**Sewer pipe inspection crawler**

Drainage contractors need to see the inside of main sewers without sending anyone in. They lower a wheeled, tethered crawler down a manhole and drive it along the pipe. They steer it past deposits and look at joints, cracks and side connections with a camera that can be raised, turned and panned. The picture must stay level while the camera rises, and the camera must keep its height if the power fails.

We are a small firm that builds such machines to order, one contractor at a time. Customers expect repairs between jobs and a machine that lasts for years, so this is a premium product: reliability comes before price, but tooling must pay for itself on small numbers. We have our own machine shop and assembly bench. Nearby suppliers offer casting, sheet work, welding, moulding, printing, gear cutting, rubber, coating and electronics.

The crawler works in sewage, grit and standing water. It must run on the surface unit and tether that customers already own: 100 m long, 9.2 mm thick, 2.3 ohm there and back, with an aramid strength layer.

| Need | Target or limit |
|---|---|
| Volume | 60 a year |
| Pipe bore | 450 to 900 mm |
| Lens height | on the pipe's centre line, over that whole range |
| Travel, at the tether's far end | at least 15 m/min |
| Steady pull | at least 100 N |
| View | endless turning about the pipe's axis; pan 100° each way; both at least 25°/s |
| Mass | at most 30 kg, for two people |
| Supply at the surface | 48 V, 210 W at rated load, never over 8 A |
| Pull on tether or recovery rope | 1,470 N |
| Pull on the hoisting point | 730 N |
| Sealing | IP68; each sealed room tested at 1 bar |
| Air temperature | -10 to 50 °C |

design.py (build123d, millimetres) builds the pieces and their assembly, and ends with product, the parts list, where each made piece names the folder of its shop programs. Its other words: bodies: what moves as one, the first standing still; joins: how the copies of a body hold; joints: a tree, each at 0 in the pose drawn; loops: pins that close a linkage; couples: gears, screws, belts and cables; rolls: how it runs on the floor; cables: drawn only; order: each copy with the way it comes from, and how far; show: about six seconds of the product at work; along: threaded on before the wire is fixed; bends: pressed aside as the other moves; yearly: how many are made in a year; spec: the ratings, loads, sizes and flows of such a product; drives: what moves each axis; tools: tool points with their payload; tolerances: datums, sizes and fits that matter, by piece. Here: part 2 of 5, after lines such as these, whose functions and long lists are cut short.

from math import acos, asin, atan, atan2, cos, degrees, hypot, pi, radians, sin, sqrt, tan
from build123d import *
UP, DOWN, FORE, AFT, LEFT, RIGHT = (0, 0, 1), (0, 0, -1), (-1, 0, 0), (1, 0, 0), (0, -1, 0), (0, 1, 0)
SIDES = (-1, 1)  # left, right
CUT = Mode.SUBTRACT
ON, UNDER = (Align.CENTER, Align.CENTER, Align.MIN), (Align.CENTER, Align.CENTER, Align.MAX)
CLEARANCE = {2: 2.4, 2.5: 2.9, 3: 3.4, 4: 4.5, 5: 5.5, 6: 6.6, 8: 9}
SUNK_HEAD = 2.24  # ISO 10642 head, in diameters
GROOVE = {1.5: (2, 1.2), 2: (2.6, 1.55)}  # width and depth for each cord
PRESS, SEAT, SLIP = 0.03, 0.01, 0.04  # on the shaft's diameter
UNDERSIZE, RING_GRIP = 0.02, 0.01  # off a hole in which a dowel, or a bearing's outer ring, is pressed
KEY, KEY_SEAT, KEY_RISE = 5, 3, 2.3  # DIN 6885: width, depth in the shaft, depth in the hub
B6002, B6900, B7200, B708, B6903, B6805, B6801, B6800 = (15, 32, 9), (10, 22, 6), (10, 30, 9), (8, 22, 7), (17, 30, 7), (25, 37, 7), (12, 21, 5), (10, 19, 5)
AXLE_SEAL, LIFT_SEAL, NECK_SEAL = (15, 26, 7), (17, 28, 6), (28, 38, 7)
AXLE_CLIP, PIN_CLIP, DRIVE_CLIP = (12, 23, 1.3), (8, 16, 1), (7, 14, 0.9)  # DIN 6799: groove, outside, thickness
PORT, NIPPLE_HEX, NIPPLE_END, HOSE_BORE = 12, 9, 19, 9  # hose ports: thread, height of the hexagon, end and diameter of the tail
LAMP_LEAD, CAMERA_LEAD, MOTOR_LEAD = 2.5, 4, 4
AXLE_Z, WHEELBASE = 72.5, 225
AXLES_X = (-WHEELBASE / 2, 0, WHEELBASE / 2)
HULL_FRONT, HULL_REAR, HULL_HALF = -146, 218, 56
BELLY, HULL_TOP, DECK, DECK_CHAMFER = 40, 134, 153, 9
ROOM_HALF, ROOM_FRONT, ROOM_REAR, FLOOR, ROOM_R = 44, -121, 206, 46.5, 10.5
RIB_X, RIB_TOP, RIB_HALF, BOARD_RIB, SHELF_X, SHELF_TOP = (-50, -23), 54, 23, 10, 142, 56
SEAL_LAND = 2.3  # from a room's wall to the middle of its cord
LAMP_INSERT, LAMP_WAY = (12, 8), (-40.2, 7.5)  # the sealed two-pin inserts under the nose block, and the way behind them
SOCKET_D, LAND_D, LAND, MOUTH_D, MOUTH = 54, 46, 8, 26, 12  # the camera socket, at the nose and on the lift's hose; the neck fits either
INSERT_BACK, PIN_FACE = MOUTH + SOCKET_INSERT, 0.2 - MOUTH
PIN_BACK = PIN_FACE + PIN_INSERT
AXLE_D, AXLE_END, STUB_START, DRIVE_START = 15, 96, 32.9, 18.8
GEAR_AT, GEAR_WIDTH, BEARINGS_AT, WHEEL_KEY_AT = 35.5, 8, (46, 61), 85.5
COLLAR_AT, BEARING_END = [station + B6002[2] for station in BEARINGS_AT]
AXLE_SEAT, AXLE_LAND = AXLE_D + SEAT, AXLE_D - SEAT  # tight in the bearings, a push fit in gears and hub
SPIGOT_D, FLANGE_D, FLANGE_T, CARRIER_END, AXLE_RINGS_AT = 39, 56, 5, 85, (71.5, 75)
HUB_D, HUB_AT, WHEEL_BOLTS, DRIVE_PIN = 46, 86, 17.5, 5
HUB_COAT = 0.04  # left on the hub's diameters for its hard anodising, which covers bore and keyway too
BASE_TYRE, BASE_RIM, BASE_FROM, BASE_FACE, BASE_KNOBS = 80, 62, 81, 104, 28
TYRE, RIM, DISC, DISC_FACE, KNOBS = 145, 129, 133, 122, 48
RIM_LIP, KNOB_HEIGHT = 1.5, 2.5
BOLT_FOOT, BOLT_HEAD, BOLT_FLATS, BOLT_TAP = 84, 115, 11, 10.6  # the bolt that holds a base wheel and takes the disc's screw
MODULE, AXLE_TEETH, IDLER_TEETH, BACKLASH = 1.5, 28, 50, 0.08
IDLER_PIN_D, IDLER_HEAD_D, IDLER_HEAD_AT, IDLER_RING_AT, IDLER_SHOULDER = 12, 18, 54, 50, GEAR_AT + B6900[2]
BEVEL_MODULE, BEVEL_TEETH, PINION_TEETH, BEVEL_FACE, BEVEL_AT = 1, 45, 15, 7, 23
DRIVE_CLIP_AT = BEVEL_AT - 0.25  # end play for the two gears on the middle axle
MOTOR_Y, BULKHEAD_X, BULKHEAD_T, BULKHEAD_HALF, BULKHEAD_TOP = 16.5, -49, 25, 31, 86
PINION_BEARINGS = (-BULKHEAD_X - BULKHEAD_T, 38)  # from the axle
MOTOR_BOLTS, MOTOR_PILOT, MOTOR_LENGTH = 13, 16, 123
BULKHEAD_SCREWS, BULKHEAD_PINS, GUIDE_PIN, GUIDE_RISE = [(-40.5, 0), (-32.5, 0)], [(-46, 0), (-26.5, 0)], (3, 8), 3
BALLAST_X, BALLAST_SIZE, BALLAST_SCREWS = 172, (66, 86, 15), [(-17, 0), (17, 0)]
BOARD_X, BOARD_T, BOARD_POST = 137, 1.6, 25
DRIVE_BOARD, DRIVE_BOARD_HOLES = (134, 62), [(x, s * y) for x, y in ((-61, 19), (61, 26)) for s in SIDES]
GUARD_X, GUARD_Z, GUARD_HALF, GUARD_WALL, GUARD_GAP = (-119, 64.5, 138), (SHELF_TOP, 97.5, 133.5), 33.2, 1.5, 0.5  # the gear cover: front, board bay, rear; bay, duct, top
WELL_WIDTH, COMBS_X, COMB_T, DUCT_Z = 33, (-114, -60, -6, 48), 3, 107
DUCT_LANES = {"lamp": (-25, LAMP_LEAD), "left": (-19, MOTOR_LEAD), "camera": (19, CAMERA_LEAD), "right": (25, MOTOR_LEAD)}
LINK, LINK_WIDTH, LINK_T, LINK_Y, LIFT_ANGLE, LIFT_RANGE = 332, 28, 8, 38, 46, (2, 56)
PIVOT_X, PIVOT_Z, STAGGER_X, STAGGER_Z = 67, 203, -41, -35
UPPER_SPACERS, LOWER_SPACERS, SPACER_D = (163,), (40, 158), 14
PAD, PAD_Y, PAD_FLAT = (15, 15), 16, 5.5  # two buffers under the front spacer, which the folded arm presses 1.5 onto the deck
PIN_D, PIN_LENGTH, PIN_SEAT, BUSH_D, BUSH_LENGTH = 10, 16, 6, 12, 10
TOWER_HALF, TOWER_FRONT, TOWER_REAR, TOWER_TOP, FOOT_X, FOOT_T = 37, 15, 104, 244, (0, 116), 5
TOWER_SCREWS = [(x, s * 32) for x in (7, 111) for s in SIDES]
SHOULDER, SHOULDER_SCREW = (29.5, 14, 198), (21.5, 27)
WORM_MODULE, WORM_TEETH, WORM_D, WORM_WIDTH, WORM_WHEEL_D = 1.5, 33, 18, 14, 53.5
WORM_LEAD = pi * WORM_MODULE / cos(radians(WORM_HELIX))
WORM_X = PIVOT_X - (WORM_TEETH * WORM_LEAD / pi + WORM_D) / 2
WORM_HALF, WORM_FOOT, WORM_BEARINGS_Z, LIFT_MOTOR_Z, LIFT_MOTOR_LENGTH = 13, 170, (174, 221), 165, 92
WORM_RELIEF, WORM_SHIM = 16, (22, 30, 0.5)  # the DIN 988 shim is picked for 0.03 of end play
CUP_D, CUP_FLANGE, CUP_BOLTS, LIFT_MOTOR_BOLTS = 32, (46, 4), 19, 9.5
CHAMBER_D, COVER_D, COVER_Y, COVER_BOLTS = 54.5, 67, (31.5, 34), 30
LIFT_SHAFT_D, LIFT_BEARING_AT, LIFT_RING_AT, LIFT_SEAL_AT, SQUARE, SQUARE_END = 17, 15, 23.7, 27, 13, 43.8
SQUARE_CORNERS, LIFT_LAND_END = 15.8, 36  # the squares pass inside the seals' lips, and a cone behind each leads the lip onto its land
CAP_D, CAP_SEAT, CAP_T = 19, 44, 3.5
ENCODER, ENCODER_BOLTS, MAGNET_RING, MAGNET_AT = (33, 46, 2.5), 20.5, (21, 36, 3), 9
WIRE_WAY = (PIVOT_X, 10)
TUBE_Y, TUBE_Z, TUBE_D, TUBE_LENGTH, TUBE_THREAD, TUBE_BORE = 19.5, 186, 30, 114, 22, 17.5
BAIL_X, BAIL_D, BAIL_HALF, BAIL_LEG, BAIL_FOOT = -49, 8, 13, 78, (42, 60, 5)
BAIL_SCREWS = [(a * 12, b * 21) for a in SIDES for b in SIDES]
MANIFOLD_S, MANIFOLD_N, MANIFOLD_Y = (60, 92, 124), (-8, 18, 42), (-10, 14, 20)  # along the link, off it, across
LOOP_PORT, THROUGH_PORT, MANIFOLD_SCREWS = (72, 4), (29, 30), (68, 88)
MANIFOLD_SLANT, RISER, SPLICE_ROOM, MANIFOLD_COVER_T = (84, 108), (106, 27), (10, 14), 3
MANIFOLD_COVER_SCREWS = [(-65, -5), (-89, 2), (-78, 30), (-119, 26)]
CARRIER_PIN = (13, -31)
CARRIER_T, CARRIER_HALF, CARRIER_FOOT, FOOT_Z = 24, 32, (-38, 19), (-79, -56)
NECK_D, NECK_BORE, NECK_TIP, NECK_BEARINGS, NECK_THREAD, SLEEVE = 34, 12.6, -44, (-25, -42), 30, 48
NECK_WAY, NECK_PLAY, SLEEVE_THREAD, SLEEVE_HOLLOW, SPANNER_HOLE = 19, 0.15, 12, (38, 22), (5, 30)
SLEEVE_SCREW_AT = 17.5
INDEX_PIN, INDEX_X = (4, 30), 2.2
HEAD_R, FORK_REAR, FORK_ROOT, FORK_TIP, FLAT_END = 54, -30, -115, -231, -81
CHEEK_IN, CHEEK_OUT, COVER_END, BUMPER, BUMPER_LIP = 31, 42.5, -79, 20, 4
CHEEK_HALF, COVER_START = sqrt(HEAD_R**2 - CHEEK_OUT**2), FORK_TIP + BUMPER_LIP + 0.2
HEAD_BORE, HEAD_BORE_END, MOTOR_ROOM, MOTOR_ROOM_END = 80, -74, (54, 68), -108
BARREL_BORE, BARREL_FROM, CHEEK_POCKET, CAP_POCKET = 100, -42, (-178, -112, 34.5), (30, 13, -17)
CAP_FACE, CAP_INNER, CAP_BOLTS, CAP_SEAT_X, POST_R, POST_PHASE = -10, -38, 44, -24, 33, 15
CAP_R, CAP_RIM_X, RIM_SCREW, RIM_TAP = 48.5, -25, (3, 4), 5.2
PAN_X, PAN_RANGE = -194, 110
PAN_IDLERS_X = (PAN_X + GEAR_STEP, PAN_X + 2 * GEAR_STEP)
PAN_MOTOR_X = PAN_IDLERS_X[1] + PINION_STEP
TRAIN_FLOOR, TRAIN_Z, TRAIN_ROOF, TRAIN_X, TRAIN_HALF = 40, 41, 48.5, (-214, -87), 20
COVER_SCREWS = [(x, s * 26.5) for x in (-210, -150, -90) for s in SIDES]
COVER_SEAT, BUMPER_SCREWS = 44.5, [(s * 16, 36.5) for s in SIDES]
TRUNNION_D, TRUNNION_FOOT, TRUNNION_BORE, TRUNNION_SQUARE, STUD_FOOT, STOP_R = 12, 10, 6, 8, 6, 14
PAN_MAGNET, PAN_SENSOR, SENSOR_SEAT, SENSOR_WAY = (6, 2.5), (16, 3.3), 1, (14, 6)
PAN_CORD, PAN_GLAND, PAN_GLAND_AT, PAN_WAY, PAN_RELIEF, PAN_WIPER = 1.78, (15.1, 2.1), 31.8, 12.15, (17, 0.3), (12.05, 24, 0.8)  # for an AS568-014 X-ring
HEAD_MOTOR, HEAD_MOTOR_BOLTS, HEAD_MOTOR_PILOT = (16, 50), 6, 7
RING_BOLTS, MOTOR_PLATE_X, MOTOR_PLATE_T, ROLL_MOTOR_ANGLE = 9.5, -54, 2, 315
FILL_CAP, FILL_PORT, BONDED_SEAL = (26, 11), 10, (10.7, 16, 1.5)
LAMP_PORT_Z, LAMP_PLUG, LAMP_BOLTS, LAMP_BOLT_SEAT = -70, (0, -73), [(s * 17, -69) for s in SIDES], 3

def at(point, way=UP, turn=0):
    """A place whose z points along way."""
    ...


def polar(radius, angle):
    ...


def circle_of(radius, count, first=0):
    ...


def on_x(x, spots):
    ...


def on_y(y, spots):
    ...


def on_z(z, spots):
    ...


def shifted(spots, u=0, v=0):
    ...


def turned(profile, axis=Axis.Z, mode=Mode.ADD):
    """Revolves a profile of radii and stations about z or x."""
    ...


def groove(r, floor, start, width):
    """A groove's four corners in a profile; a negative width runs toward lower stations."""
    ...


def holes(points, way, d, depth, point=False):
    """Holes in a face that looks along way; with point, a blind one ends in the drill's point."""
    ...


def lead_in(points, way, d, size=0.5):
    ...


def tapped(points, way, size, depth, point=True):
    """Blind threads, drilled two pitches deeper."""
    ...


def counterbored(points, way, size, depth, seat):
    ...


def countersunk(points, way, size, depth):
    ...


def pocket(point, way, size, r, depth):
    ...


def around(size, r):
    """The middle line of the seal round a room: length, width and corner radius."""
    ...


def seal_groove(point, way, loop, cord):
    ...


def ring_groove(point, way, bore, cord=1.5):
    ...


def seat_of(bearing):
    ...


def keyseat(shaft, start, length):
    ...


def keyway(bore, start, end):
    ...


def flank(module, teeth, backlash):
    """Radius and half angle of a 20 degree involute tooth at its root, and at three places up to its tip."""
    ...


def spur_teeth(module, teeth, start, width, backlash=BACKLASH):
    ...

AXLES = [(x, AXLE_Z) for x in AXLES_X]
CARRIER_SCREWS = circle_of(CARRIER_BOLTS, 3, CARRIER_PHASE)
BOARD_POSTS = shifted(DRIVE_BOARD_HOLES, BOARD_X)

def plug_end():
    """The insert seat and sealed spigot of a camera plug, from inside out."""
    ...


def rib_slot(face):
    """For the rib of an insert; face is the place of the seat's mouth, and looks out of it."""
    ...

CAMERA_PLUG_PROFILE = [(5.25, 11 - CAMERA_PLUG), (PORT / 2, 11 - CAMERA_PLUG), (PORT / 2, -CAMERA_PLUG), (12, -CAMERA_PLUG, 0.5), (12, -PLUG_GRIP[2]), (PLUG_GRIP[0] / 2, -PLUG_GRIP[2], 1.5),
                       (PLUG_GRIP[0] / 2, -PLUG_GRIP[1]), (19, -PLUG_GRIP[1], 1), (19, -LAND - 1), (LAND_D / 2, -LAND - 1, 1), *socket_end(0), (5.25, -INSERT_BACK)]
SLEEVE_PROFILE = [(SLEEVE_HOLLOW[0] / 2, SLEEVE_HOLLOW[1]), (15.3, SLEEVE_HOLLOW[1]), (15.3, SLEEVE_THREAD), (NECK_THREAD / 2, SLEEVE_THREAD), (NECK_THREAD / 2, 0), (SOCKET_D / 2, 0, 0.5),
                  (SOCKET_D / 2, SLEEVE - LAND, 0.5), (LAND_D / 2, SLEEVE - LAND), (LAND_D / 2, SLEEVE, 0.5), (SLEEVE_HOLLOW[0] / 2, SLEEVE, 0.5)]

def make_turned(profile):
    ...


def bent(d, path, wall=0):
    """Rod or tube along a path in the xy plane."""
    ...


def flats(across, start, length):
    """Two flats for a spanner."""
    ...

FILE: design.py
def make_hoist_bail():
    with BuildPart() as bail:
        with BuildLine() as path:
            Line((BAIL_HALF, 0), (BAIL_HALF, BAIL_LEG))
            ThreePointArc((BAIL_HALF, BAIL_LEG), (0, BAIL_LEG + BAIL_HALF), (-BAIL_HALF, BAIL_LEG))
            Line((-BAIL_HALF, BAIL_LEG), (-BAIL_HALF, 0))
        bent(BAIL_D, path.wire())
    return bail.part


def make_bail_foot():
    with BuildPart() as foot:
        with BuildSketch():
            RectangleRounded(*BAIL_FOOT[:2], 5)
            with Locations(*[(s * BAIL_HALF, 0) for s in SIDES]):
                Circle(BAIL_D / 2 + 0.15, mode=CUT)
            with Locations(*BAIL_SCREWS):
                Circle(CLEARANCE[4] / 2, mode=CUT)
        extrude(amount=BAIL_FOOT[2])
    return foot.part


# ======== Axles, gears and wheels; z is the distance from the middle plane
def clip_groove(r, clip, against):
    return groove(r, clip[0] / 2, against - clip[2] - 0.05, clip[2] + 0.05)


def axle_profile(start, clip_at):
    r, seat = AXLE_LAND / 2, AXLE_SEAT / 2
    return [(0, start), (r, start, 0.4), *clip_groove(r, AXLE_CLIP, clip_at), (r, BEARINGS_AT[0]), (seat, BEARINGS_AT[0]), (seat, COLLAR_AT), (9.5, COLLAR_AT, 0.3), (9.5, BEARINGS_AT[1], 0.3), (seat, BEARINGS_AT[1]),
            (seat, BEARING_END), (r, BEARING_END), (r, AXLE_END, 0.8), (0, AXLE_END)]


STUB_PROFILE, DRIVE_AXLE_PROFILE = axle_profile(STUB_START, GEAR_AT), axle_profile(DRIVE_START, DRIVE_CLIP_AT)
AXLE_KEY = 10
STUB_KEYS = (GEAR_AT + 0.4, WHEEL_KEY_AT)
DRIVE_KEYS = (BEVEL_AT + 1, *STUB_KEYS)


def make_axle(profile, keys):
    with BuildPart() as axle:
        turned(profile)
        for start in keys:
            keyseat(AXLE_D, start, AXLE_KEY + (KEY if start == WHEEL_KEY_AT else 0))
        tapped([(0, 0, AXLE_END)], UP, 6, 16)
    return axle.part


def make_stub_axle():
    return make_axle(STUB_PROFILE, STUB_KEYS)


def make_drive_axle():
    return make_axle(DRIVE_AXLE_PROFILE, DRIVE_KEYS)


CARRIER_RING_AT, AXLE_SEAL_AT = 50, CARRIER_END - AXLE_SEAL[2]
SEAL_CARRIER_PROFILE = [(B6002[1] / 2, BEARINGS_AT[0], 0.5), ((SPIGOT_D - SLIP) / 2, BEARINGS_AT[0], 0.8), *groove((SPIGOT_D - SLIP) / 2, SPIGOT_D / 2 - 1.2, CARRIER_RING_AT, 2),
                        ((SPIGOT_D - SLIP) / 2, HULL_HALF), (FLANGE_D / 2, HULL_HALF, 0.3), (FLANGE_D / 2, HULL_HALF + FLANGE_T, 0.5), (19, HULL_HALF + FLANGE_T), (19, CARRIER_END, 1.5),
                        (AXLE_SEAL[1] / 2, CARRIER_END, 0.5), (AXLE_SEAL[1] / 2, AXLE_SEAL_AT), (7.6, AXLE_SEAL_AT), *[p for s in AXLE_RINGS_AT[::-1] for p in groove(7.6, 8.7, s + 2, -2)],
                        (7.6, BEARING_END + 0.5), (12, BEARING_END + 0.5), (12, BEARING_END), (B6002[1] / 2, BEARING_END)]


def make_seal_carrier():
    with BuildPart() as carrier:
        turned(SEAL_CARRIER_PROFILE)
        holes(on_z(HULL_HALF + FLANGE_T, CARRIER_SCREWS), UP, CLEARANCE[4], FLANGE_T)
    return carrier.part


GEAR_END = GEAR_AT + GEAR_WIDTH
AXLE_GEAR_HUB = [(13, GEAR_END), (13, BEARINGS_AT[0] - 0.7), (9.5, BEARINGS_AT[0] - 0.7), (9.5, BEARINGS_AT[0])]
IDLER_BORE = [(9, GEAR_END), (9, IDLER_SHOULDER), (seat_of(B6900) / 2, IDLER_SHOULDER), (seat_of(B6900) / 2, GEAR_AT + 0.4), (seat_of(B6900) / 2 + 0.4, GEAR_AT)]
IDLER_HOLES, IDLER_HOLE_D = circle_of(23, 6), 17


def make_axle_gear():
    with BuildPart() as gear:
        spur_teeth(MODULE, AXLE_TEETH, GEAR_AT, GEAR_WIDTH)
        turned([(0, GEAR_END), *AXLE_GEAR_HUB, (0, BEARINGS_AT[0])])
        holes([(0, 0, BEARINGS_AT[0])], UP, AXLE_D, BEARINGS_AT[0] - GEAR_AT)
        lead_in([(0, 0, BEARINGS_AT[0])], UP, AXLE_D)
        keyway(AXLE_D, GEAR_AT, BEARINGS_AT[0])
    return gear.part


def make_idler_gear():
    with BuildPart() as gear:
        spur_teeth(MODULE, IDLER_TEETH, GEAR_AT, GEAR_WIDTH)
        turned([(0, GEAR_END), *IDLER_BORE, (0, GEAR_AT)], mode=CUT)
        holes(on_z(GEAR_END, IDLER_HOLES), UP, IDLER_HOLE_D, GEAR_WIDTH)
    return gear.part


IDLER_PIN_PROFILE = [(0, GEAR_AT - 3), (5, GEAR_AT - 3, 0.4), *clip_groove(5, PIN_CLIP, GEAR_AT), (5, IDLER_SHOULDER), ((IDLER_PIN_D + PRESS) / 2, IDLER_SHOULDER, 0.4),
                     *groove((IDLER_PIN_D + PRESS) / 2, IDLER_PIN_D / 2 - 1.2, IDLER_RING_AT, 2), ((IDLER_PIN_D + PRESS) / 2, IDLER_HEAD_AT),
                     (IDLER_HEAD_D / 2 - 0.1, IDLER_HEAD_AT, 0.3), (IDLER_HEAD_D / 2 - 0.1, HULL_HALF, 0.3), (0, HULL_HALF)]


def make_idler_pin():
    return make_turned(IDLER_PIN_PROFILE)


MOTOR_SCREWS, BALLAST_HOLES = circle_of(MOTOR_BOLTS, 4, 45), shifted(BOARD_POSTS[2:], -BALLAST_X)


def make_motor_bulkhead():
    """It carries each pinion in two bearings, and passes the idler pins with 1.5 a side. Its slot slides over the hull's two pins until the front one stops it, which sets both meshes."""
    face, width = BULKHEAD_X + BULKHEAD_T, GUIDE_PIN[0] + UNDERSIZE
    with BuildPart() as bulkhead:
        with Locations((BULKHEAD_X, 0, RIB_TOP)):
            Box(BULKHEAD_T, 2 * BULKHEAD_HALF, BULKHEAD_TOP - RIB_TOP, align=(Align.MIN, Align.CENTER, Align.MIN))
        for s in SIDES:
            axis = [(face, s * MOTOR_Y, AXLE_Z)]
            for d, depth in ((B6801[1], B6801[2]), (B6800[1], face + PINION_BEARINGS[1] + B6800[2] + 0.3), (MOTOR_PILOT, BULKHEAD_T)):
                holes(axis, AFT, d, depth)
            lead_in([(face - B6801[2], s * MOTOR_Y, AXLE_Z)], AFT, B6800[1], 0.3)
            holes(on_x(face, shifted(MOTOR_SCREWS, s * MOTOR_Y, AXLE_Z)), AFT, 3.2, BULKHEAD_T)
        holes(on_z(BULKHEAD_TOP, BULKHEAD_SCREWS), UP, CLEARANCE[4], BULKHEAD_TOP - RIB_TOP)
        with BuildSketch(Plane.XY.offset(RIB_TOP)):
            with Locations((face, 0)):
                SlotCenterToCenter(2 * (face - BULKHEAD_PINS[0][0]), width)
        extrude(amount=GUIDE_RISE + 0.5, mode=CUT)
    return bulkhead.part


def make_ballast():
    """It fills the tail, which it keeps down when the head is out in front; two of the board's posts pass through it."""
    with BuildPart() as ballast:
        with BuildSketch():
            RectangleRounded(*BALLAST_SIZE[:2], ROOM_R)
        extrude(amount=BALLAST_SIZE[2])
        countersunk(on_z(BALLAST_SIZE[2], BALLAST_SCREWS), UP, 5, BALLAST_SIZE[2])
        holes(on_z(BALLAST_SIZE[2], BALLAST_HOLES), UP, 7.5, BALLAST_SIZE[2])
    return ballast.part


GUARD_SCREWS = [(BOARD_POSTS[0][0], s * 9) for s in SIDES]


def guard_room(inset, mode):
    """The duct over the drives, the lift motor's well and the board's bay; the ends and the top are open."""
    (front, bay, rear), (low, high, top) = GUARD_X, GUARD_Z
    for start, floor in ((front, high + inset), (bay + inset, low + inset)):
        with Locations((start, 0, floor)):
            Box(rear - start, 2 * (GUARD_HALF - inset), top - floor, align=(Align.MIN, Align.CENTER, Align.MIN), mode=mode)
    with BuildSketch(Plane.XY.offset(low + inset)) as well:
        SlotCenterPoint((bay, 0), (WORM_X, 0), WELL_WIDTH - 2 * inset)
    extrude(well.sketch, amount=top - low - inset, mode=mode)


def make_gear_cover():
    """It parts leads and board from the gears and their grease. The leads press into its four combs; its foot stands on the bulkhead, and the lid keeps its wings down."""
    (front, _, rear), (low, high, top), span = GUARD_X, GUARD_Z, 2 * (ROOM_HALF - GUARD_GAP)
    with BuildPart() as cover:
        guard_room(0, Mode.ADD)
        with Locations((rear, 0, top)):  # wings over the spur gears, and walls behind them
            Box(rear - ROOM_FRONT - ROOM_R, span, GUARD_WALL, align=(Align.MAX, Align.CENTER, Align.MAX))
            Box(GUARD_WALL, span, top - low, align=(Align.MAX, Align.CENTER, Align.MAX))
        with Locations((BULKHEAD_X + COMB_T / 2 + 1, 0, BULKHEAD_TOP)):
            Box(COMB_T, 2 * BULKHEAD_HALF, high - BULKHEAD_TOP, align=ON)
        guard_room(GUARD_WALL, CUT)
        with BuildSketch(*[Plane.YZ.offset(x) for x in COMBS_X]):
            with Locations((0, high)):
                Rectangle(2 * GUARD_HALF, DUCT_Z + MOTOR_LEAD - high, align=(Align.CENTER, Align.MIN))
            Rectangle(WELL_WIDTH - 2 * GUARD_WALL, 2 * top, mode=CUT)
            for y, d in DUCT_LANES.values():
                with Locations((y, DUCT_Z)):
                    Circle(d / 2 + 0.1, mode=CUT)
                    Rectangle(0.8 * d, MOTOR_LEAD, align=(Align.CENTER, Align.MIN), mode=CUT)
        extrude(amount=COMB_T / 2, both=True)
        with BuildSketch(Plane.XZ):  # it slides down over the ends of the rear axles
            SlotCenterPoint((AXLES_X[2], low), AXLES[2], AXLE_D + 2)
        extrude(amount=GUARD_HALF, both=True, mode=CUT)
        with Locations((AXLES_X[2], 0, low)):
            Box(AXLE_D + 2, 2 * (GUARD_HALF - GUARD_WALL), GUARD_WALL, align=ON)
        holes(on_z(low, BOARD_POSTS[:2]), DOWN, 7.5, GUARD_WALL)
        holes(on_z(low, GUARD_SCREWS), DOWN, CLEARANCE[3], GUARD_WALL)
    return cover.part


def make_drive_board():
    with BuildPart() as board:
        with BuildSketch():
            RectangleRounded(*DRIVE_BOARD, 3)
            with Locations(*DRIVE_BOARD_HOLES):
                Circle(1.6, mode=CUT)
        extrude(amount=BOARD_T)
    return board.part


WHEEL_SCREWS, WHEEL_PINS = circle_of(WHEEL_BOLTS, 3, 60), circle_of(WHEEL_BOLTS, 3)
HUB_BORE, HUB_SPIGOT = AXLE_D + HUB_COAT, HUB_D - SLIP - HUB_COAT
HUB_PROFILE = [(HUB_BORE / 2, HUB_AT, 0.4), (HUB_SPIGOT / 2, HUB_AT, 0.5), (HUB_SPIGOT / 2, AXLE_END, 0.5), (HUB_BORE / 2, AXLE_END)]
BASE_WHEEL_PROFILE = [(HUB_D / 2, AXLE_END), (HUB_D / 2, HUB_AT), (BASE_RIM / 2 - 3, HUB_AT - 1), (BASE_RIM / 2 - 3, BASE_FROM), (BASE_RIM / 2 - 0.05, BASE_FROM, 0.8), (BASE_RIM / 2 - 0.05, BASE_FACE - RIM_LIP),
                      (32, BASE_FACE - RIM_LIP), (32, BASE_FACE, 0.4), (0, BASE_FACE), (0, AXLE_END)]
DISC_PROFILE = [(0, BASE_FACE), (RIM / 2 - 0.05, BASE_FACE, 0.8), (RIM / 2 - 0.05, DISC_FACE - RIM_LIP), (DISC / 2, DISC_FACE - RIM_LIP), (DISC / 2, DISC_FACE, 0.4), (0, DISC_FACE)]


def make_wheel_hub():
    """It runs in the sewage, on a stainless key; its seat is packed with waterproof grease."""
    with BuildPart() as hub:
        turned(HUB_PROFILE)
        keyway(AXLE_D, HUB_AT, AXLE_END)
        holes(on_z(AXLE_END, WHEEL_SCREWS), UP, 4, AXLE_END - HUB_AT)
    return hub.part


def make_base_wheel():
    web = BASE_FACE - AXLE_END
    with BuildPart() as wheel:
        turned(BASE_WHEEL_PROFILE)
        countersunk([(0, 0, BASE_FACE)], UP, 6, web)
        counterbored(on_z(BASE_FACE, WHEEL_SCREWS), UP, 4, web, 4.2)
        holes(on_z(BASE_FACE, WHEEL_PINS), UP, DRIVE_PIN + 0.2, web)
    return wheel.part


BOLT_SEAT = BASE_FACE - (SUNK_HEAD - 1) * 3
WHEEL_BOLT_PROFILE = [(0, BOLT_FOOT), (3, BOLT_FOOT, 0.7), (3, BOLT_SEAT), (SUNK_HEAD * 3, BASE_FACE), (SUNK_HEAD * 3, BOLT_HEAD, 0.4), (0, BOLT_HEAD)]


def make_wheel_bolt():
    """It holds an outer base wheel, with its disc or without; the key takes the drive, and a strong thread lock keeps it in when the disc's screw comes out."""
    with BuildPart() as bolt:
        turned(WHEEL_BOLT_PROFILE)
        tapped([(0, 0, BOLT_HEAD)], UP, 6, BOLT_TAP)
        flats(BOLT_FLATS, BASE_FACE + 3, BOLT_HEAD - BASE_FACE)
    return bolt.part


def make_disc_wheel():
    width = DISC_FACE - BASE_FACE
    with BuildPart() as wheel:
        turned(DISC_PROFILE)
        with BuildSketch(Plane.XY.offset(BASE_FACE)):  # hollow on its inner side
            Circle(RIM / 2 - 3.5)
            Circle(HUB_D / 2, mode=CUT)
        extrude(amount=width - 3, mode=CUT)
        countersunk([(0, 0, DISC_FACE)], UP, 6, width)
        holes([(0, 0, BASE_FACE)], DOWN, 14, BOLT_HEAD + 0.5 - BASE_FACE)
        holes(on_z(BASE_FACE, WHEEL_PINS), DOWN, DRIVE_PIN - UNDERSIZE, 9, point=True)
    return wheel.part


def make_knobbed_tyre(outside, bore, width, knobs):
    """Two staggered rows of knobs, each with a lower shoulder block; z = 0 is the middle of the tread."""
    root, pitch = outside / 2 - KNOB_HEIGHT, pi * outside / knobs
    with BuildPart() as tyre:
        turned([(bore / 2, -width / 2), (root, -width / 2, 1), (root, width / 2, 1), (bore / 2, width / 2)])
        for s in SIDES:
            for reach, height, wide in ((0.27, KNOB_HEIGHT, 0.58), (0.42, KNOB_HEIGHT - 1, 0.42)):
                with BuildSketch():
                    with PolarLocations(root, knobs, start_angle=(s + 1) * 90 / knobs + 90):
                        Rectangle(2 * height, wide * pitch)
                    Circle(outside / 2, mode=Mode.INTERSECT)
                extrude(amount=s * reach * width)
    return tyre.part


TYRE_WIDTH, BASE_TYRE_WIDTH = DISC_FACE - RIM_LIP - BASE_FACE, BASE_FACE - RIM_LIP - BASE_FROM


def make_tyre():
    return make_knobbed_tyre(TYRE, RIM, TYRE_WIDTH, KNOBS)


def make_base_tyre():
    return make_knobbed_tyre(BASE_TYRE, BASE_RIM, BASE_TYRE_WIDTH, BASE_KNOBS)


# ======== Lift
PIVOT, LOWER_PIVOT = (PIVOT_X, PIVOT_Z), (PIVOT_X + STAGGER_X, PIVOT_Z + STAGGER_Z)
LIFT_COVER_SCREWS, CUP_SCREWS = circle_of(COVER_BOLTS, 4, 45), circle_of(CUP_BOLTS, 3)
LIFT_MOTOR_SCREWS = circle_of(LIFT_MOTOR_BOLTS, 3, 60)
LIFT_BEARING_END, ENCODER_AT, ENCODER_SCREWS = LIFT_BEARING_AT + B6903[2], LIFT_BEARING_AT - ENCODER[2], circle_of(ENCODER_BOLTS, 2)


def bush_seats(spots, half):
    for s in SIDES:
        holes(on_y(s * half, spots), (0, s, 0), BUSH_D, BUSH_LENGTH, point=True)
        lead_in(on_y(s * half, spots), (0, s, 0), BUSH_D)


def make_lift_housing():
    """Four screws hold its foot; the socket screw on its front shoulder blanks a thread for accessories."""
    toe, heel = FOOT_X
    crown, pivot = TOWER_REAR - PIVOT_X, (PIVOT_X, -TOWER_HALF, PIVOT_Z)
    with BuildPart() as housing:
        with BuildSketch(Plane.XZ) as side:
            with BuildLine():
                Polyline((TOWER_REAR, TOWER_TOP - crown), (TOWER_REAR, DECK + FOOT_T), (heel, DECK + FOOT_T), (heel, DECK), (toe, DECK), (toe, DECK + FOOT_T), (TOWER_FRONT, DECK + FOOT_T),
                         (TOWER_FRONT, 224), (27, 236), (PIVOT_X - 12, TOWER_TOP), (PIVOT_X, TOWER_TOP))
                RadiusArc((PIVOT_X, TOWER_TOP), (TOWER_REAR, TOWER_TOP - crown), crown)
            make_face()
        extrude(amount=TOWER_HALF, both=True)
        pocket((SHOULDER[0] - 20, SHOULDER[1] + 20, TOWER_TOP), UP, (40, 40), 7.2, TOWER_TOP - SHOULDER[2])
        tapped([(*SHOULDER_SCREW, SHOULDER[2])], UP, 8, 14)
        # the worm wheel's chamber, the encoder's seat, the right bearing and its seal
        for d, y in ((COVER_D + 0.4, -COVER_Y[0]), (CHAMBER_D, ENCODER_AT), (ENCODER[1] + 0.05, LIFT_BEARING_AT), (seat_of(B6903), LIFT_BEARING_END), (24, LIFT_BEARING_END + 0.5),
                     (LIFT_SHAFT_D + 0.1, TOWER_HALF)):
            holes([pivot], LEFT, d, TOWER_HALF + y)
        lead_in([(PIVOT_X, -COVER_Y[0], PIVOT_Z)], LEFT, CHAMBER_D)
        lead_in([(PIVOT_X, LIFT_BEARING_AT, PIVOT_Z)], LEFT, seat_of(B6903))
        lead_in([(PIVOT_X, LIFT_BEARING_END + 0.5, PIVOT_Z)], LEFT, LIFT_SHAFT_D + 0.1, 0.7)
        tapped(on_y(LIFT_BEARING_AT, shifted(ENCODER_SCREWS, *PIVOT)), LEFT, 2, 4.2)
        holes([(PIVOT_X, TOWER_HALF, PIVOT_Z)], RIGHT, LIFT_SEAL[1], TOWER_HALF - LIFT_SEAL_AT)
        lead_in([(PIVOT_X, TOWER_HALF, PIVOT_Z)], RIGHT, LIFT_SEAL[1])
        tapped(on_y(-COVER_Y[0], shifted(LIFT_COVER_SCREWS, *PIVOT)), LEFT, 2.5, 6.5)
        bush_seats([LOWER_PIVOT], TOWER_HALF)
        # the worm's bore
        low, high = WORM_BEARINGS_Z
        for d, z in ((CUP_D, low + 0.4), (B7200[1], low + B7200[2] + 0.4), (seat_of(B708), high + B708[2]), (WORM_RELIEF, high + B708[2] + 1)):
            holes([(WORM_X, 0, DECK)], DOWN, d, z - DECK)
        lead_in([(WORM_X, 0, DECK)], DOWN, CUP_D)
        tapped(on_z(DECK, shifted(CUP_SCREWS, WORM_X)), DOWN, 3, 7)
        holes(on_z(DECK, [WIRE_WAY]), DOWN, 9, PIVOT_Z - DECK - 20)
        holes(on_z(DECK + FOOT_T, TOWER_SCREWS), UP, CLEARANCE[4], FOOT_T)
        for s in SIDES:
            tapped([(TOWER_REAR, s * TUBE_Y, TUBE_Z)], AFT, TUBE_THREAD, 7, point=False)
            ring_groove((TOWER_REAR, s * TUBE_Y, TUBE_Z), AFT, 25)
        holes([(TOWER_REAR, -12.5, TUBE_Z + 2)], AFT, 3.5, 22)  # the desiccant breathes through here; the sonde's seat is blind
    return housing.part


LIFT_COVER_PROFILE = [(seat_of(B6903) / 2, LIFT_BEARING_AT, 0.5), ((CHAMBER_D - SLIP) / 2, LIFT_BEARING_AT, 0.8), *groove((CHAMBER_D - SLIP) / 2, CHAMBER_D / 2 - 1.2, 25, 2), ((CHAMBER_D - SLIP) / 2, COVER_Y[0]),
                      (COVER_D / 2, COVER_Y[0]), (COVER_D / 2, COVER_Y[1], 0.3), (LIFT_SEAL[1] / 2, COVER_Y[1], 0.5), (LIFT_SEAL[1] / 2, LIFT_SEAL_AT), (LIFT_SHAFT_D / 2 + 0.05, LIFT_SEAL_AT),
                      (LIFT_SHAFT_D / 2 + 0.05, LIFT_BEARING_END + 0.5, 0.7), (12, LIFT_BEARING_END + 0.5), (12, LIFT_BEARING_END), (seat_of(B6903) / 2, LIFT_BEARING_END)]


def make_lift_cover():
    with BuildPart() as cover:
        turned(LIFT_COVER_PROFILE)
        countersunk(on_z(COVER_Y[1], LIFT_COVER_SCREWS), UP, 2.5, COVER_Y[1] - COVER_Y[0])
    return cover.part


CUP_TOP, CUP_RIM = LIFT_MOTOR_Z + 3, WORM_BEARINGS_Z[0] - WORM_SHIM[2]
CUP_PROFILE = [(13.4, DECK - CUP_FLANGE[1], 0.4), (CUP_FLANGE[0] / 2, DECK - CUP_FLANGE[1], 0.4), (CUP_FLANGE[0] / 2, DECK), ((CUP_D - SLIP) / 2, DECK), ((CUP_D - SLIP) / 2, CUP_RIM, 0.6),
               (12, CUP_RIM), (12, CUP_TOP), (6, CUP_TOP), (6, LIFT_MOTOR_Z), (13.4, LIFT_MOTOR_Z)]


def make_motor_cup():
    with BuildPart() as cup:
        turned(CUP_PROFILE)
        holes(on_z(DECK, CUP_SCREWS), UP, CLEARANCE[3], CUP_FLANGE[1])
        holes(on_z(CUP_TOP, LIFT_MOTOR_SCREWS), UP, CLEARANCE[2.5], CUP_TOP - LIFT_MOTOR_Z)
    return cup.part


WORM_ROOT, WORM_TIP, WORM_PLAY = WORM_D / 2 - 1.25 * WORM_MODULE, WORM_D / 2 + WORM_MODULE, 0.05
WORM_GROOVE = WORM_LEAD / 2 + WORM_PLAY - 2.5 * WORM_MODULE * tan(radians(20))  # its width at the root
TANG, TANG_DEPTH = 4, 5
WORM_PROFILE = [(0, WORM_FOOT - PIVOT_Z), ((B7200[0] + SEAT) / 2, WORM_FOOT - PIVOT_Z, 0.4), ((B7200[0] + SEAT) / 2, WORM_BEARINGS_Z[0] + B7200[2] - PIVOT_Z), (7, WORM_BEARINGS_Z[0] + B7200[2] - PIVOT_Z),
                (7, -WORM_HALF), (WORM_TIP, -WORM_HALF, 1.5), (WORM_TIP, WORM_HALF, 1.5), (5.8, WORM_HALF), (5.8, WORM_BEARINGS_Z[1] - PIVOT_Z),
                (B708[0] / 2, WORM_BEARINGS_Z[1] - PIVOT_Z), (B708[0] / 2, WORM_BEARINGS_Z[1] + B708[2] - PIVOT_Z, 0.4), (0, WORM_BEARINGS_Z[1] + B708[2] - PIVOT_Z)]


def make_worm():
    """Bought with its wheel, hardened and ground. One right-hand start; at z = 0 its groove faces +x."""
    first, rise = -4 * WORM_LEAD, WORM_TIP + 0.3 - WORM_ROOT
    mouth = WORM_GROOVE / 2 + rise * tan(radians(20))
    section = Face(Wire.make_polygon([(WORM_ROOT, 0, first - WORM_GROOVE / 2), (WORM_ROOT + rise, 0, first - mouth), (WORM_ROOT + rise, 0, first + mouth), (WORM_ROOT, 0, first + WORM_GROOVE / 2)]))
    one_turn = Solid.sweep(section, Wire([Edge.make_helix(WORM_LEAD, WORM_LEAD, WORM_D / 2, center=(0, 0, first))]), is_frenet=True)
    with BuildPart() as worm:
        turned(WORM_PROFILE)
        for k in range(8):
            add(one_turn.moved(Location((0, 0, k * WORM_LEAD))), mode=CUT)
        with Locations((0, 0, WORM_FOOT - PIVOT_Z)):  # the slot for the motor's tang
            Box(12, TANG, TANG_DEPTH, align=ON, mode=CUT)
    return worm.part


WORM_WHEEL_HUB = [(14, WORM_WIDTH / 2), (14, LIFT_BEARING_AT - 0.7), (10.4, LIFT_BEARING_AT - 0.7), (10.4, LIFT_BEARING_AT)]


def make_worm_wheel():
    """Its throat wraps the worm, for line contact; each gap is the middle section swept along the worm's thread"""
    centres, step = PIVOT_X - WORM_X, 360 / WORM_TEETH
    rows = [(r, step / 2 - half) for r, half in flank(WORM_LEAD / pi, WORM_TEETH, 3 * BACKLASH)]
    worm_axis = Axis((centres, 0, 0), RIGHT)
    with BuildSketch() as section:
        with BuildLine():
            a, b = ([polar(r, s * half) for r, half in rows] for s in SIDES)
            Polyline(a[1], a[0], b[0], b[1])
            ThreePointArc(*a[1:])
            ThreePointArc(*b[1:])
            Polyline(a[3], (a[3][0] + 1.5, a[3][1] - 0.6), (b[3][0] + 1.5, b[3][1] + 0.6), b[3])
        make_face()
    reach = WORM_LEAD / 5
    gap = Solid.sweep(section.face().rotate(worm_axis, -360 * reach / WORM_LEAD).moved(Location((0, -reach, 0))),
                      Wire([Edge.make_helix(WORM_LEAD, 2 * reach, WORM_D / 2, center=(centres, -reach, 0), normal=RIGHT)]), is_frenet=True)
    with BuildPart() as wheel:
        turned([(LIFT_SHAFT_D / 2, -WORM_WIDTH / 2, 0.5), (WORM_WHEEL_D / 2, -WORM_WIDTH / 2, 3.5), (WORM_WHEEL_D / 2, WORM_WIDTH / 2, 3.5), *WORM_WHEEL_HUB, (LIFT_SHAFT_D / 2, LIFT_BEARING_AT)])
        Torus(centres, WORM_D / 2 - WORM_MODULE, mode=CUT)
        with PolarLocations(0, WORM_TEETH, step / 2):
            add(gap, mode=CUT)
        keyway(LIFT_SHAFT_D, -WORM_WIDTH / 2, LIFT_BEARING_AT)
    return wheel.part


LIFT_KEY, LIFT_KEY_AT, LIFT_COLLAR, SQUARE_PLAY = 18, -5.5, MAGNET_RING[0], 0.12
LIFT_SHAFT_END = [(LIFT_SHAFT_D / 2, LIFT_LAND_END), (SQUARE_CORNERS / 2, LINK_Y), (SQUARE_CORNERS / 2, SQUARE_END, 0.5), (0, SQUARE_END)]
LIFT_SHAFT_PROFILE = [*[(r, -s, *edge) for r, s, *edge in LIFT_SHAFT_END[::-1]],
                      *groove(LIFT_SHAFT_D / 2, 7.35, -LIFT_RING_AT - 2, 2), (LIFT_SHAFT_D / 2, -LIFT_BEARING_AT), ((LIFT_COLLAR - SLIP) / 2, -LIFT_BEARING_AT, 0.3),
                      ((LIFT_COLLAR - SLIP) / 2, -MAGNET_AT), (12, -MAGNET_AT), (12, -WORM_WIDTH / 2, 0.3),
                      (LIFT_SHAFT_D / 2, -WORM_WIDTH / 2), *groove(LIFT_SHAFT_D / 2, 7.35, LIFT_RING_AT, 2), *LIFT_SHAFT_END]


def make_lift_shaft():
    with BuildPart() as shaft:
        turned(LIFT_SHAFT_PROFILE)
        keyseat(LIFT_SHAFT_D, LIFT_KEY_AT, LIFT_KEY)
        for s in SIDES:
            with BuildSketch(Plane.XY.offset(s * LINK_Y)):
                Circle(LIFT_SHAFT_D)
                Rectangle(SQUARE - SQUARE_PLAY, SQUARE - SQUARE_PLAY, mode=CUT)
            extrude(amount=s * LINK_T, mode=CUT)
            tapped([(0, 0, s * SQUARE_END)], (0, 0, s), 5, 10)
    return shaft.part


SHAFT_CAP_PROFILE = [(CLEARANCE[5] / 2, 0), (CAP_D / 2, 0), (CAP_D / 2, CAP_T, 0.6), (SUNK_HEAD * 2.5, CAP_T), (CLEARANCE[5] / 2, CAP_T - SUNK_HEAD * 2.5 + CLEARANCE[5] / 2)]


def make_shaft_cap():
    return make_turned(SHAFT_CAP_PROFILE)


def make_link(spacers, driven=False, manifold=()):
    """z = 0 is its inner face."""
    with BuildPart() as link:
        with BuildSketch():
            with Locations((LINK / 2, 0)):
                SlotCenterToCenter(LINK, LINK_WIDTH)
        extrude(amount=LINK_T)
        pins = [(LINK, 0, 0)] if driven else [(0, 0, 0), (LINK, 0, 0)]
        holes(pins, DOWN, PIN_D - UNDERSIZE, PIN_SEAT + 0.6)
        lead_in(pins, DOWN, PIN_D - UNDERSIZE, 0.4)
        countersunk([(s, 0, LINK_T) for s in (*spacers, *manifold)], UP, 5, LINK_T)
        if driven:
            pocket((0, 0, LINK_T), UP, (SQUARE, SQUARE), 1.8, LINK_T)
            holes([(0, 0, LINK_T)], UP, CAP_D + 0.4, LINK_Y + LINK_T - CAP_SEAT)
    return link.part


def make_lower_link():
    return make_link(LOWER_SPACERS)


def make_left_upper_link():
    return make_link(UPPER_SPACERS, True)


def make_right_upper_link():
    return make_link(UPPER_SPACERS, True, MANIFOLD_SCREWS)


SPACER_PROFILE = [(0, -LINK_Y), (SPACER_D / 2, -LINK_Y, 0.5), (SPACER_D / 2, LINK_Y, 0.5), (0, LINK_Y)]


def make_link_spacer():
    with BuildPart() as spacer:
        turned(SPACER_PROFILE)
        for s in SIDES:
            tapped([(0, 0, s * LINK_Y)], (0, 0, s), 5, 10)
    return spacer.part

def make_rest_spacer():
    """The lower arm's front spacer, with a flat for its two buffers."""
    with BuildPart() as spacer:
        add(make_link_spacer())
        with Locations((0, -PAD_FLAT, 0)):
            Box(SPACER_D, SPACER_D, 2 * PAD_Y + PAD[0] + 1, align=(Align.CENTER, Align.MAX, Align.CENTER), mode=CUT)
        tapped([(0, -PAD_FLAT, s * PAD_Y) for s in SIDES], LEFT, 4, 9.1)
    return spacer.part


TUBE_DEPTH, CARTRIDGE_OUT = 93.5, 8.8
DECK_TUBE_PROFILE = [(0, TUBE_DEPTH), (TUBE_BORE / 2, TUBE_DEPTH), (TUBE_BORE / 2, -6), (TUBE_THREAD / 2, -6, 0.7), (TUBE_THREAD / 2, -2), (10.1, -2), (10.1, 0), (TUBE_D / 2, 0, 0.5),
                     (TUBE_D / 2, TUBE_LENGTH - 8), (13, TUBE_LENGTH - 3.5), (8, TUBE_LENGTH), (0, TUBE_LENGTH)]


def make_desiccant_tube():
    return make_turned(DECK_TUBE_PROFILE)


def make_sonde_tube():
    """In acetal, which lets the sonde's field through."""
    return make_turned(DECK_TUBE_PROFILE)


SPLICE_ENDS = [(-LOOP_PORT[0], LOOP_PORT[1]), (-RISER[0], RISER[1])]
MANIFOLD_SEAL = SPLICE_ROOM[0] + 2 * SEAL_LAND


def manifold_plan(z):
    """The slant clears the hoist bail."""
    (start, _, end), (near, neck, _) = MANIFOLD_S, MANIFOLD_Y
    with BuildSketch(Plane.XY.offset(z)) as plan:
        Polygon((-start, near), (-start, LINK_Y), (-end, LINK_Y), (-end, neck), (-MANIFOLD_SLANT[1], neck), (-MANIFOLD_SLANT[0], near), align=None)
        fillet(plan.vertices().sort_by_distance((-MANIFOLD_SLANT[1], neck, 0))[0], 7.5)
    return plan.sketch


def splice_slot(z, width):
    a, b = SPLICE_ENDS
    with BuildSketch(Plane.XY.offset(z)) as slot:
        SlotCenterPoint(((a[0] + b[0]) / 2, (a[1] + b[1]) / 2), b, width)
    return slot.sketch


def make_manifold():
    """Camera and lamp leads part in here. -x runs up the link."""
    (start, step, end), (bottom, low, high), (wide, deep) = MANIFOLD_S, MANIFOLD_N, GROOVE[1.5]
    with BuildPart() as block:
        extrude(manifold_plan(bottom), amount=low - bottom)
        with Locations((-end, MANIFOLD_Y[2], low)):
            Box(end - step, LINK_Y - MANIFOLD_Y[2], high - low, align=(Align.MIN, Align.MIN, Align.MIN))
        extrude(splice_slot(bottom, SPLICE_ROOM[0]), amount=SPLICE_ROOM[1], mode=CUT)
        extrude(splice_slot(bottom, MANIFOLD_SEAL + wide) - splice_slot(bottom, MANIFOLD_SEAL - wide), amount=deep, dir=UP, mode=CUT)
        tapped([(*SPLICE_ENDS[0], low)], UP, PORT, 9.5)
        holes([(-end, *THROUGH_PORT)], FORE, PORT, end - step)
        holes([(*SPLICE_ENDS[1], bottom)], DOWN, 9, THROUGH_PORT[1] - bottom)
        tapped(on_z(bottom, MANIFOLD_COVER_SCREWS), DOWN, 3, 6)
        tapped([(-s, LINK_Y, 0) for s in MANIFOLD_SCREWS], RIGHT, 5, 9.3)
    return block.part


def make_manifold_cover():
    with BuildPart() as cover:
        extrude(manifold_plan(0), amount=MANIFOLD_COVER_T)
        holes(on_z(0, MANIFOLD_COVER_SCREWS), DOWN, CLEARANCE[3], MANIFOLD_COVER_T)
    return cover.part


# ======== Carrier and head
CARRIER_PINS = [CARRIER_PIN, (CARRIER_PIN[0] + STAGGER_X, CARRIER_PIN[1] + STAGGER_Z)]


def make_camera_carrier():
    (toe, heel), (sole, instep) = CARRIER_FOOT, FOOT_Z
    with BuildPart() as carrier:
        with BuildSketch(Plane.YZ):
            Circle(CARRIER_HALF)
            Rectangle(2 * CARRIER_HALF, -instep, align=(Align.CENTER, Align.MAX))
        extrude(amount=CARRIER_T)
        with BuildSketch(Plane.XZ):
            Polygon((toe, sole), (heel, sole), (heel, instep), (toe, instep), align=None)
        extrude(amount=CARRIER_HALF, both=True)
        with BuildSketch(Plane.XZ):  # pads for the links' bushes
            Polygon((toe, sole), (heel, sole), (heel, sole + 6), (0, instep), (toe, instep), align=None)
            with Locations(CARRIER_PIN):
                Circle(9.5)
        extrude(amount=TOWER_HALF, both=True)
        bush_seats(CARRIER_PINS, TOWER_HALF)
        holes([(0, 0, 0)], FORE, NECK_D, CARRIER_T)
        lead_in([(0, 0, 0)], FORE, NECK_D)
        Box(2 * INDEX_X, INDEX_PIN[0] + 0.05, 40, align=(Align.MIN, Align.CENTER, Align.MIN), mode=CUT)  # the slot that clocks the neck
        counterbored(on_x(heel, LAMP_BOLTS), AFT, 5, heel - toe, heel - LAMP_BOLT_SEAT)
        tapped([(heel, 0, LAMP_PORT_Z)], AFT, PORT, 10.5)
        holes([(heel, 0, LAMP_PORT_Z)], AFT, LAMP_WAY[1], heel - toe)
    return carrier.part


NECK_THREAD_END, PLUG_JOINT, NECK_SHOULDER = CARRIER_T + SLEEVE_THREAD, CARRIER_T + SLEEVE, NECK_BEARINGS[0] + B6805[2]
NECK_PROFILE = [(NECK_BORE / 2, NECK_TIP), (B6805[0] / 2, NECK_TIP, 0.4), (B6805[0] / 2, NECK_SHOULDER), (NECK_SEAL[0] / 2, NECK_SHOULDER, 0.5), (NECK_SEAL[0] / 2, -8), (25, -8, 1), (25, 0, 0.3),
                ((NECK_D - SLIP) / 2, 0), ((NECK_D - SLIP) / 2, CARRIER_T - 1.5, 0.6), (13.8, CARRIER_T - 1.5), (13.8, CARRIER_T + 1), (NECK_THREAD / 2, CARRIER_T + 1), (NECK_THREAD / 2, NECK_THREAD_END, 1.2),
                ((MOUTH_D - SLIP) / 2, NECK_THREAD_END), *[(r, PLUG_JOINT - s, *edge) for r, s, *edge in plug_end()[::-1]], (NECK_WAY / 2, PLUG_JOINT - PIN_BACK), (NECK_WAY / 2, -12), (NECK_BORE / 2, -12)]
GEAR_SCREWS, RING_SCREWS = circle_of(RING_BOLTS, 3, 90), circle_of(RING_BOLTS, 3, 30)


def make_neck():
    """Its tail is the head's plug."""
    with BuildPart() as neck:
        turned(NECK_PROFILE, Axis.X)
        rib_slot(at((PLUG_JOINT - PIN_FACE, 0, 0), AFT, 180))
        tapped(on_x(NECK_TIP, GEAR_SCREWS), FORE, 2.5, 6.3)
        holes([(INDEX_X, 0, NECK_D / 2)], UP, INDEX_PIN[0] - UNDERSIZE, 5.4)
    return neck.part


def make_neck_sleeve():
    """The neck's nut: a pin spanner tightens it by the hole that also drains it, and a set screw locks it."""
    with BuildPart() as sleeve:
        turned(SLEEVE_PROFILE)
        holes([(0, SOCKET_D / 2, SLEEVE_SCREW_AT)], RIGHT, 4, SOCKET_D / 2)
        holes([(0, -SOCKET_D / 2, SPANNER_HOLE[1])], LEFT, SPANNER_HOLE[0], SOCKET_D / 2)
    return sleeve.part


def make_camera_plug():
    """The live side, with the sockets; z looks forward, and the grip is knurled."""
    with BuildPart() as plug:
        turned(CAMERA_PLUG_PROFILE)
        rib_slot(Pos(0, 0, -MOUTH))
    return plug.part


HEAD_RING_X, CAP_SPIGOT = -35, HEAD_BORE - 0.1
REAR_CAP_PROFILE = [(NECK_SEAL[1] / 2, CAP_FACE, 0.5), (30, CAP_FACE), (43, CAP_FACE - 6), (CAP_R, CAP_FACE - 12), (CAP_R, FORK_REAR), (CAP_SPIGOT / 2, FORK_REAR),
                    *groove(CAP_SPIGOT / 2, HEAD_BORE / 2 - 1.2, HEAD_RING_X + 2, -2), (CAP_SPIGOT / 2, CAP_INNER, 0.8), (22, CAP_INNER), (22, NECK_BEARINGS[1], 0.4),
                    (seat_of(B6805) / 2, NECK_BEARINGS[1], 0.4), (seat_of(B6805) / 2, NECK_BEARINGS[1] + B6805[2]), (16.5, NECK_BEARINGS[1] + B6805[2]), (16.5, NECK_BEARINGS[0]), (seat_of(B6805) / 2, NECK_BEARINGS[0]),
                    (seat_of(B6805) / 2, CAP_FACE - NECK_SEAL[2]), (NECK_SEAL[1] / 2, CAP_FACE - NECK_SEAL[2])]
CAP_SCREWS, POSTS = circle_of(CAP_BOLTS, 6, 10), circle_of(POST_R, 3, POST_PHASE)
CAP_RIM_SEATS = [((CAP_RIM_X, s * CAP_R, 0), (0, s, 0)) for s in SIDES]


def make_rear_cap():
    with BuildPart() as cap:
        turned(REAR_CAP_PROFILE, Axis.X)
        with BuildSketch(Plane.YZ.offset(CAP_INNER)):  # hollow between the posts
            for k in range(3):
                SlotArc(Edge.make_three_point_arc(*[polar(CAP_POCKET[0], POST_PHASE + 120 * k + a) for a in (22, 60, 98)]), CAP_POCKET[1])
        extrude(amount=CAP_POCKET[2] - CAP_INNER, mode=CUT)
        counterbored(on_x(CAP_FACE, CAP_SCREWS), AFT, 3, CAP_FACE - FORK_REAR, CAP_FACE - CAP_SEAT_X)
        tapped(on_x(CAP_INNER, POSTS), FORE, 3, 7)
        for point, way in CAP_RIM_SEATS:
            tapped([point], way, RIM_SCREW[0], RIM_TAP)
    return cap.part


FORK_PROFILE = [(0, FORK_TIP), (HEAD_R, FORK_TIP), (HEAD_R, FORK_REAR - 10), (49, FORK_REAR), (HEAD_BORE / 2, FORK_REAR, 0.8), (HEAD_BORE / 2, BARREL_FROM),
                (BARREL_BORE / 2, BARREL_FROM), (BARREL_BORE / 2, HEAD_BORE_END), (0, HEAD_BORE_END)]
TRAIN_MID, TRAIN_SIZE, TRAIN_R = sum(TRAIN_X) / 2, (TRAIN_X[1] - TRAIN_X[0], 2 * TRAIN_HALF), 12
STOP_SWEEP = PAN_RANGE + 3
HEAD_MOTOR_SCREWS = [(0, s * HEAD_MOTOR_BOLTS) for s in SIDES]


def make_fork():
    with BuildPart() as fork:
        turned(FORK_PROFILE, Axis.X)
        with BuildSketch(Plane.XZ):  # the gap between the cheeks; its corners are round
            with Locations((FORK_ROOT, 0)):
                RectangleRounded(130, 2 * CHEEK_IN, 4.2, align=(Align.MAX, Align.CENTER))
        extrude(amount=60, both=True, mode=CUT)
        for s in SIDES:
            with BuildSketch() as flat:  # the cheeks' sides, and the bevels that lead into the barrel
                Polygon((FORK_TIP - 1, s * CHEEK_HALF), (FORK_ROOT, s * CHEEK_HALF), (FLAT_END, s * HEAD_R), (FLAT_END, s * 60), (FORK_TIP - 1, s * 60), align=None)
                fillet(flat.vertices().sort_by_distance((FORK_ROOT, 0, 0))[0], 10.5)
            extrude(amount=60, both=True, mode=CUT)
            way = (0, 0, s)
            with Locations(at((COVER_END, 0, s * CHEEK_OUT), way)):
                Box(160, 80, 20, align=(Align.MAX, Align.CENTER, Align.MIN), mode=CUT)
            # the gear train's room above, the camera lead's below
            pocket((TRAIN_MID, 0, s * CHEEK_OUT), way, TRAIN_SIZE, TRAIN_R, CHEEK_OUT - TRAIN_FLOOR)
            seal_groove((TRAIN_MID, 0, s * CHEEK_OUT), way, around(TRAIN_SIZE, TRAIN_R), 1.5)
            for d, depth in ((seat_of(B6801), B6801[2]), (PAN_RELIEF[0], B6801[2] + PAN_RELIEF[1]), (PAN_WAY, TRAIN_FLOOR - CHEEK_IN)):
                holes([(PAN_X, 0, s * TRAIN_FLOOR)], way, d, depth)
            holes([(PAN_X, 0, s * (PAN_GLAND_AT + PAN_GLAND[1]))], way, *PAN_GLAND)  # a closed groove: its ring holds the gas in and the water out
            lead_in([(PAN_X, 0, s * TRAIN_FLOOR)], way, seat_of(B6801), 0.4)
            holes([(PAN_MOTOR_X, 0, s * TRAIN_FLOOR)], way, HEAD_MOTOR_PILOT, 8)
            tapped(on_z(s * CHEEK_OUT, COVER_SCREWS), way, 2.5, 6.8)
            tapped([(FORK_TIP, y, s * z) for y, z in BUMPER_SCREWS], FORE, 4, 9.2)
        pocket((HEAD_BORE_END, 0, 0), AFT, MOTOR_ROOM, ROOM_R, HEAD_BORE_END - MOTOR_ROOM_END)
        pocket((sum(CHEEK_POCKET[:2]) / 2, 0, -TRAIN_FLOOR), DOWN, (CHEEK_POCKET[1] - CHEEK_POCKET[0], TRAIN_SIZE[1] - 1), 6, TRAIN_FLOOR - CHEEK_POCKET[2])
        holes([(PAN_MOTOR_X, SENSOR_WAY[0], TRAIN_FLOOR)], UP, SENSOR_WAY[1], 8)
        holes([(x, 0, TRAIN_FLOOR) for x in PAN_IDLERS_X], UP, STUD_FOOT, 6.6)
        countersunk(on_z(TRAIN_FLOOR, shifted(HEAD_MOTOR_SCREWS, PAN_MOTOR_X)), UP, 2, 8)
        with BuildSketch(Plane.XY.offset(TRAIN_FLOOR)):  # the pan stop runs in this groove
            SlotArc(Edge.make_three_point_arc(*shifted([polar(STOP_R, 180 + k * STOP_SWEEP) for k in (-1, 0, 1)], PAN_X)), STOP_PIN[0] + 0.6)
        extrude(amount=-2, mode=CUT)
        tapped(on_x(FORK_REAR, CAP_SCREWS), AFT, 3, 7)
        holes([(FORK_ROOT, 0, 0)], FORE, FILL_PORT, MOTOR_ROOM_END - FORK_ROOT)
    return fork.part


FILL_CAP_PROFILE = [(0, -8), (FILL_PORT / 2, -8, 0.7), (FILL_PORT / 2, -2), (4.25, -2), (4.25, 0), (FILL_CAP[0] / 2, 0, 0.3), (FILL_CAP[0] / 2, FILL_CAP[1], 0.8), (0, FILL_CAP[1])]
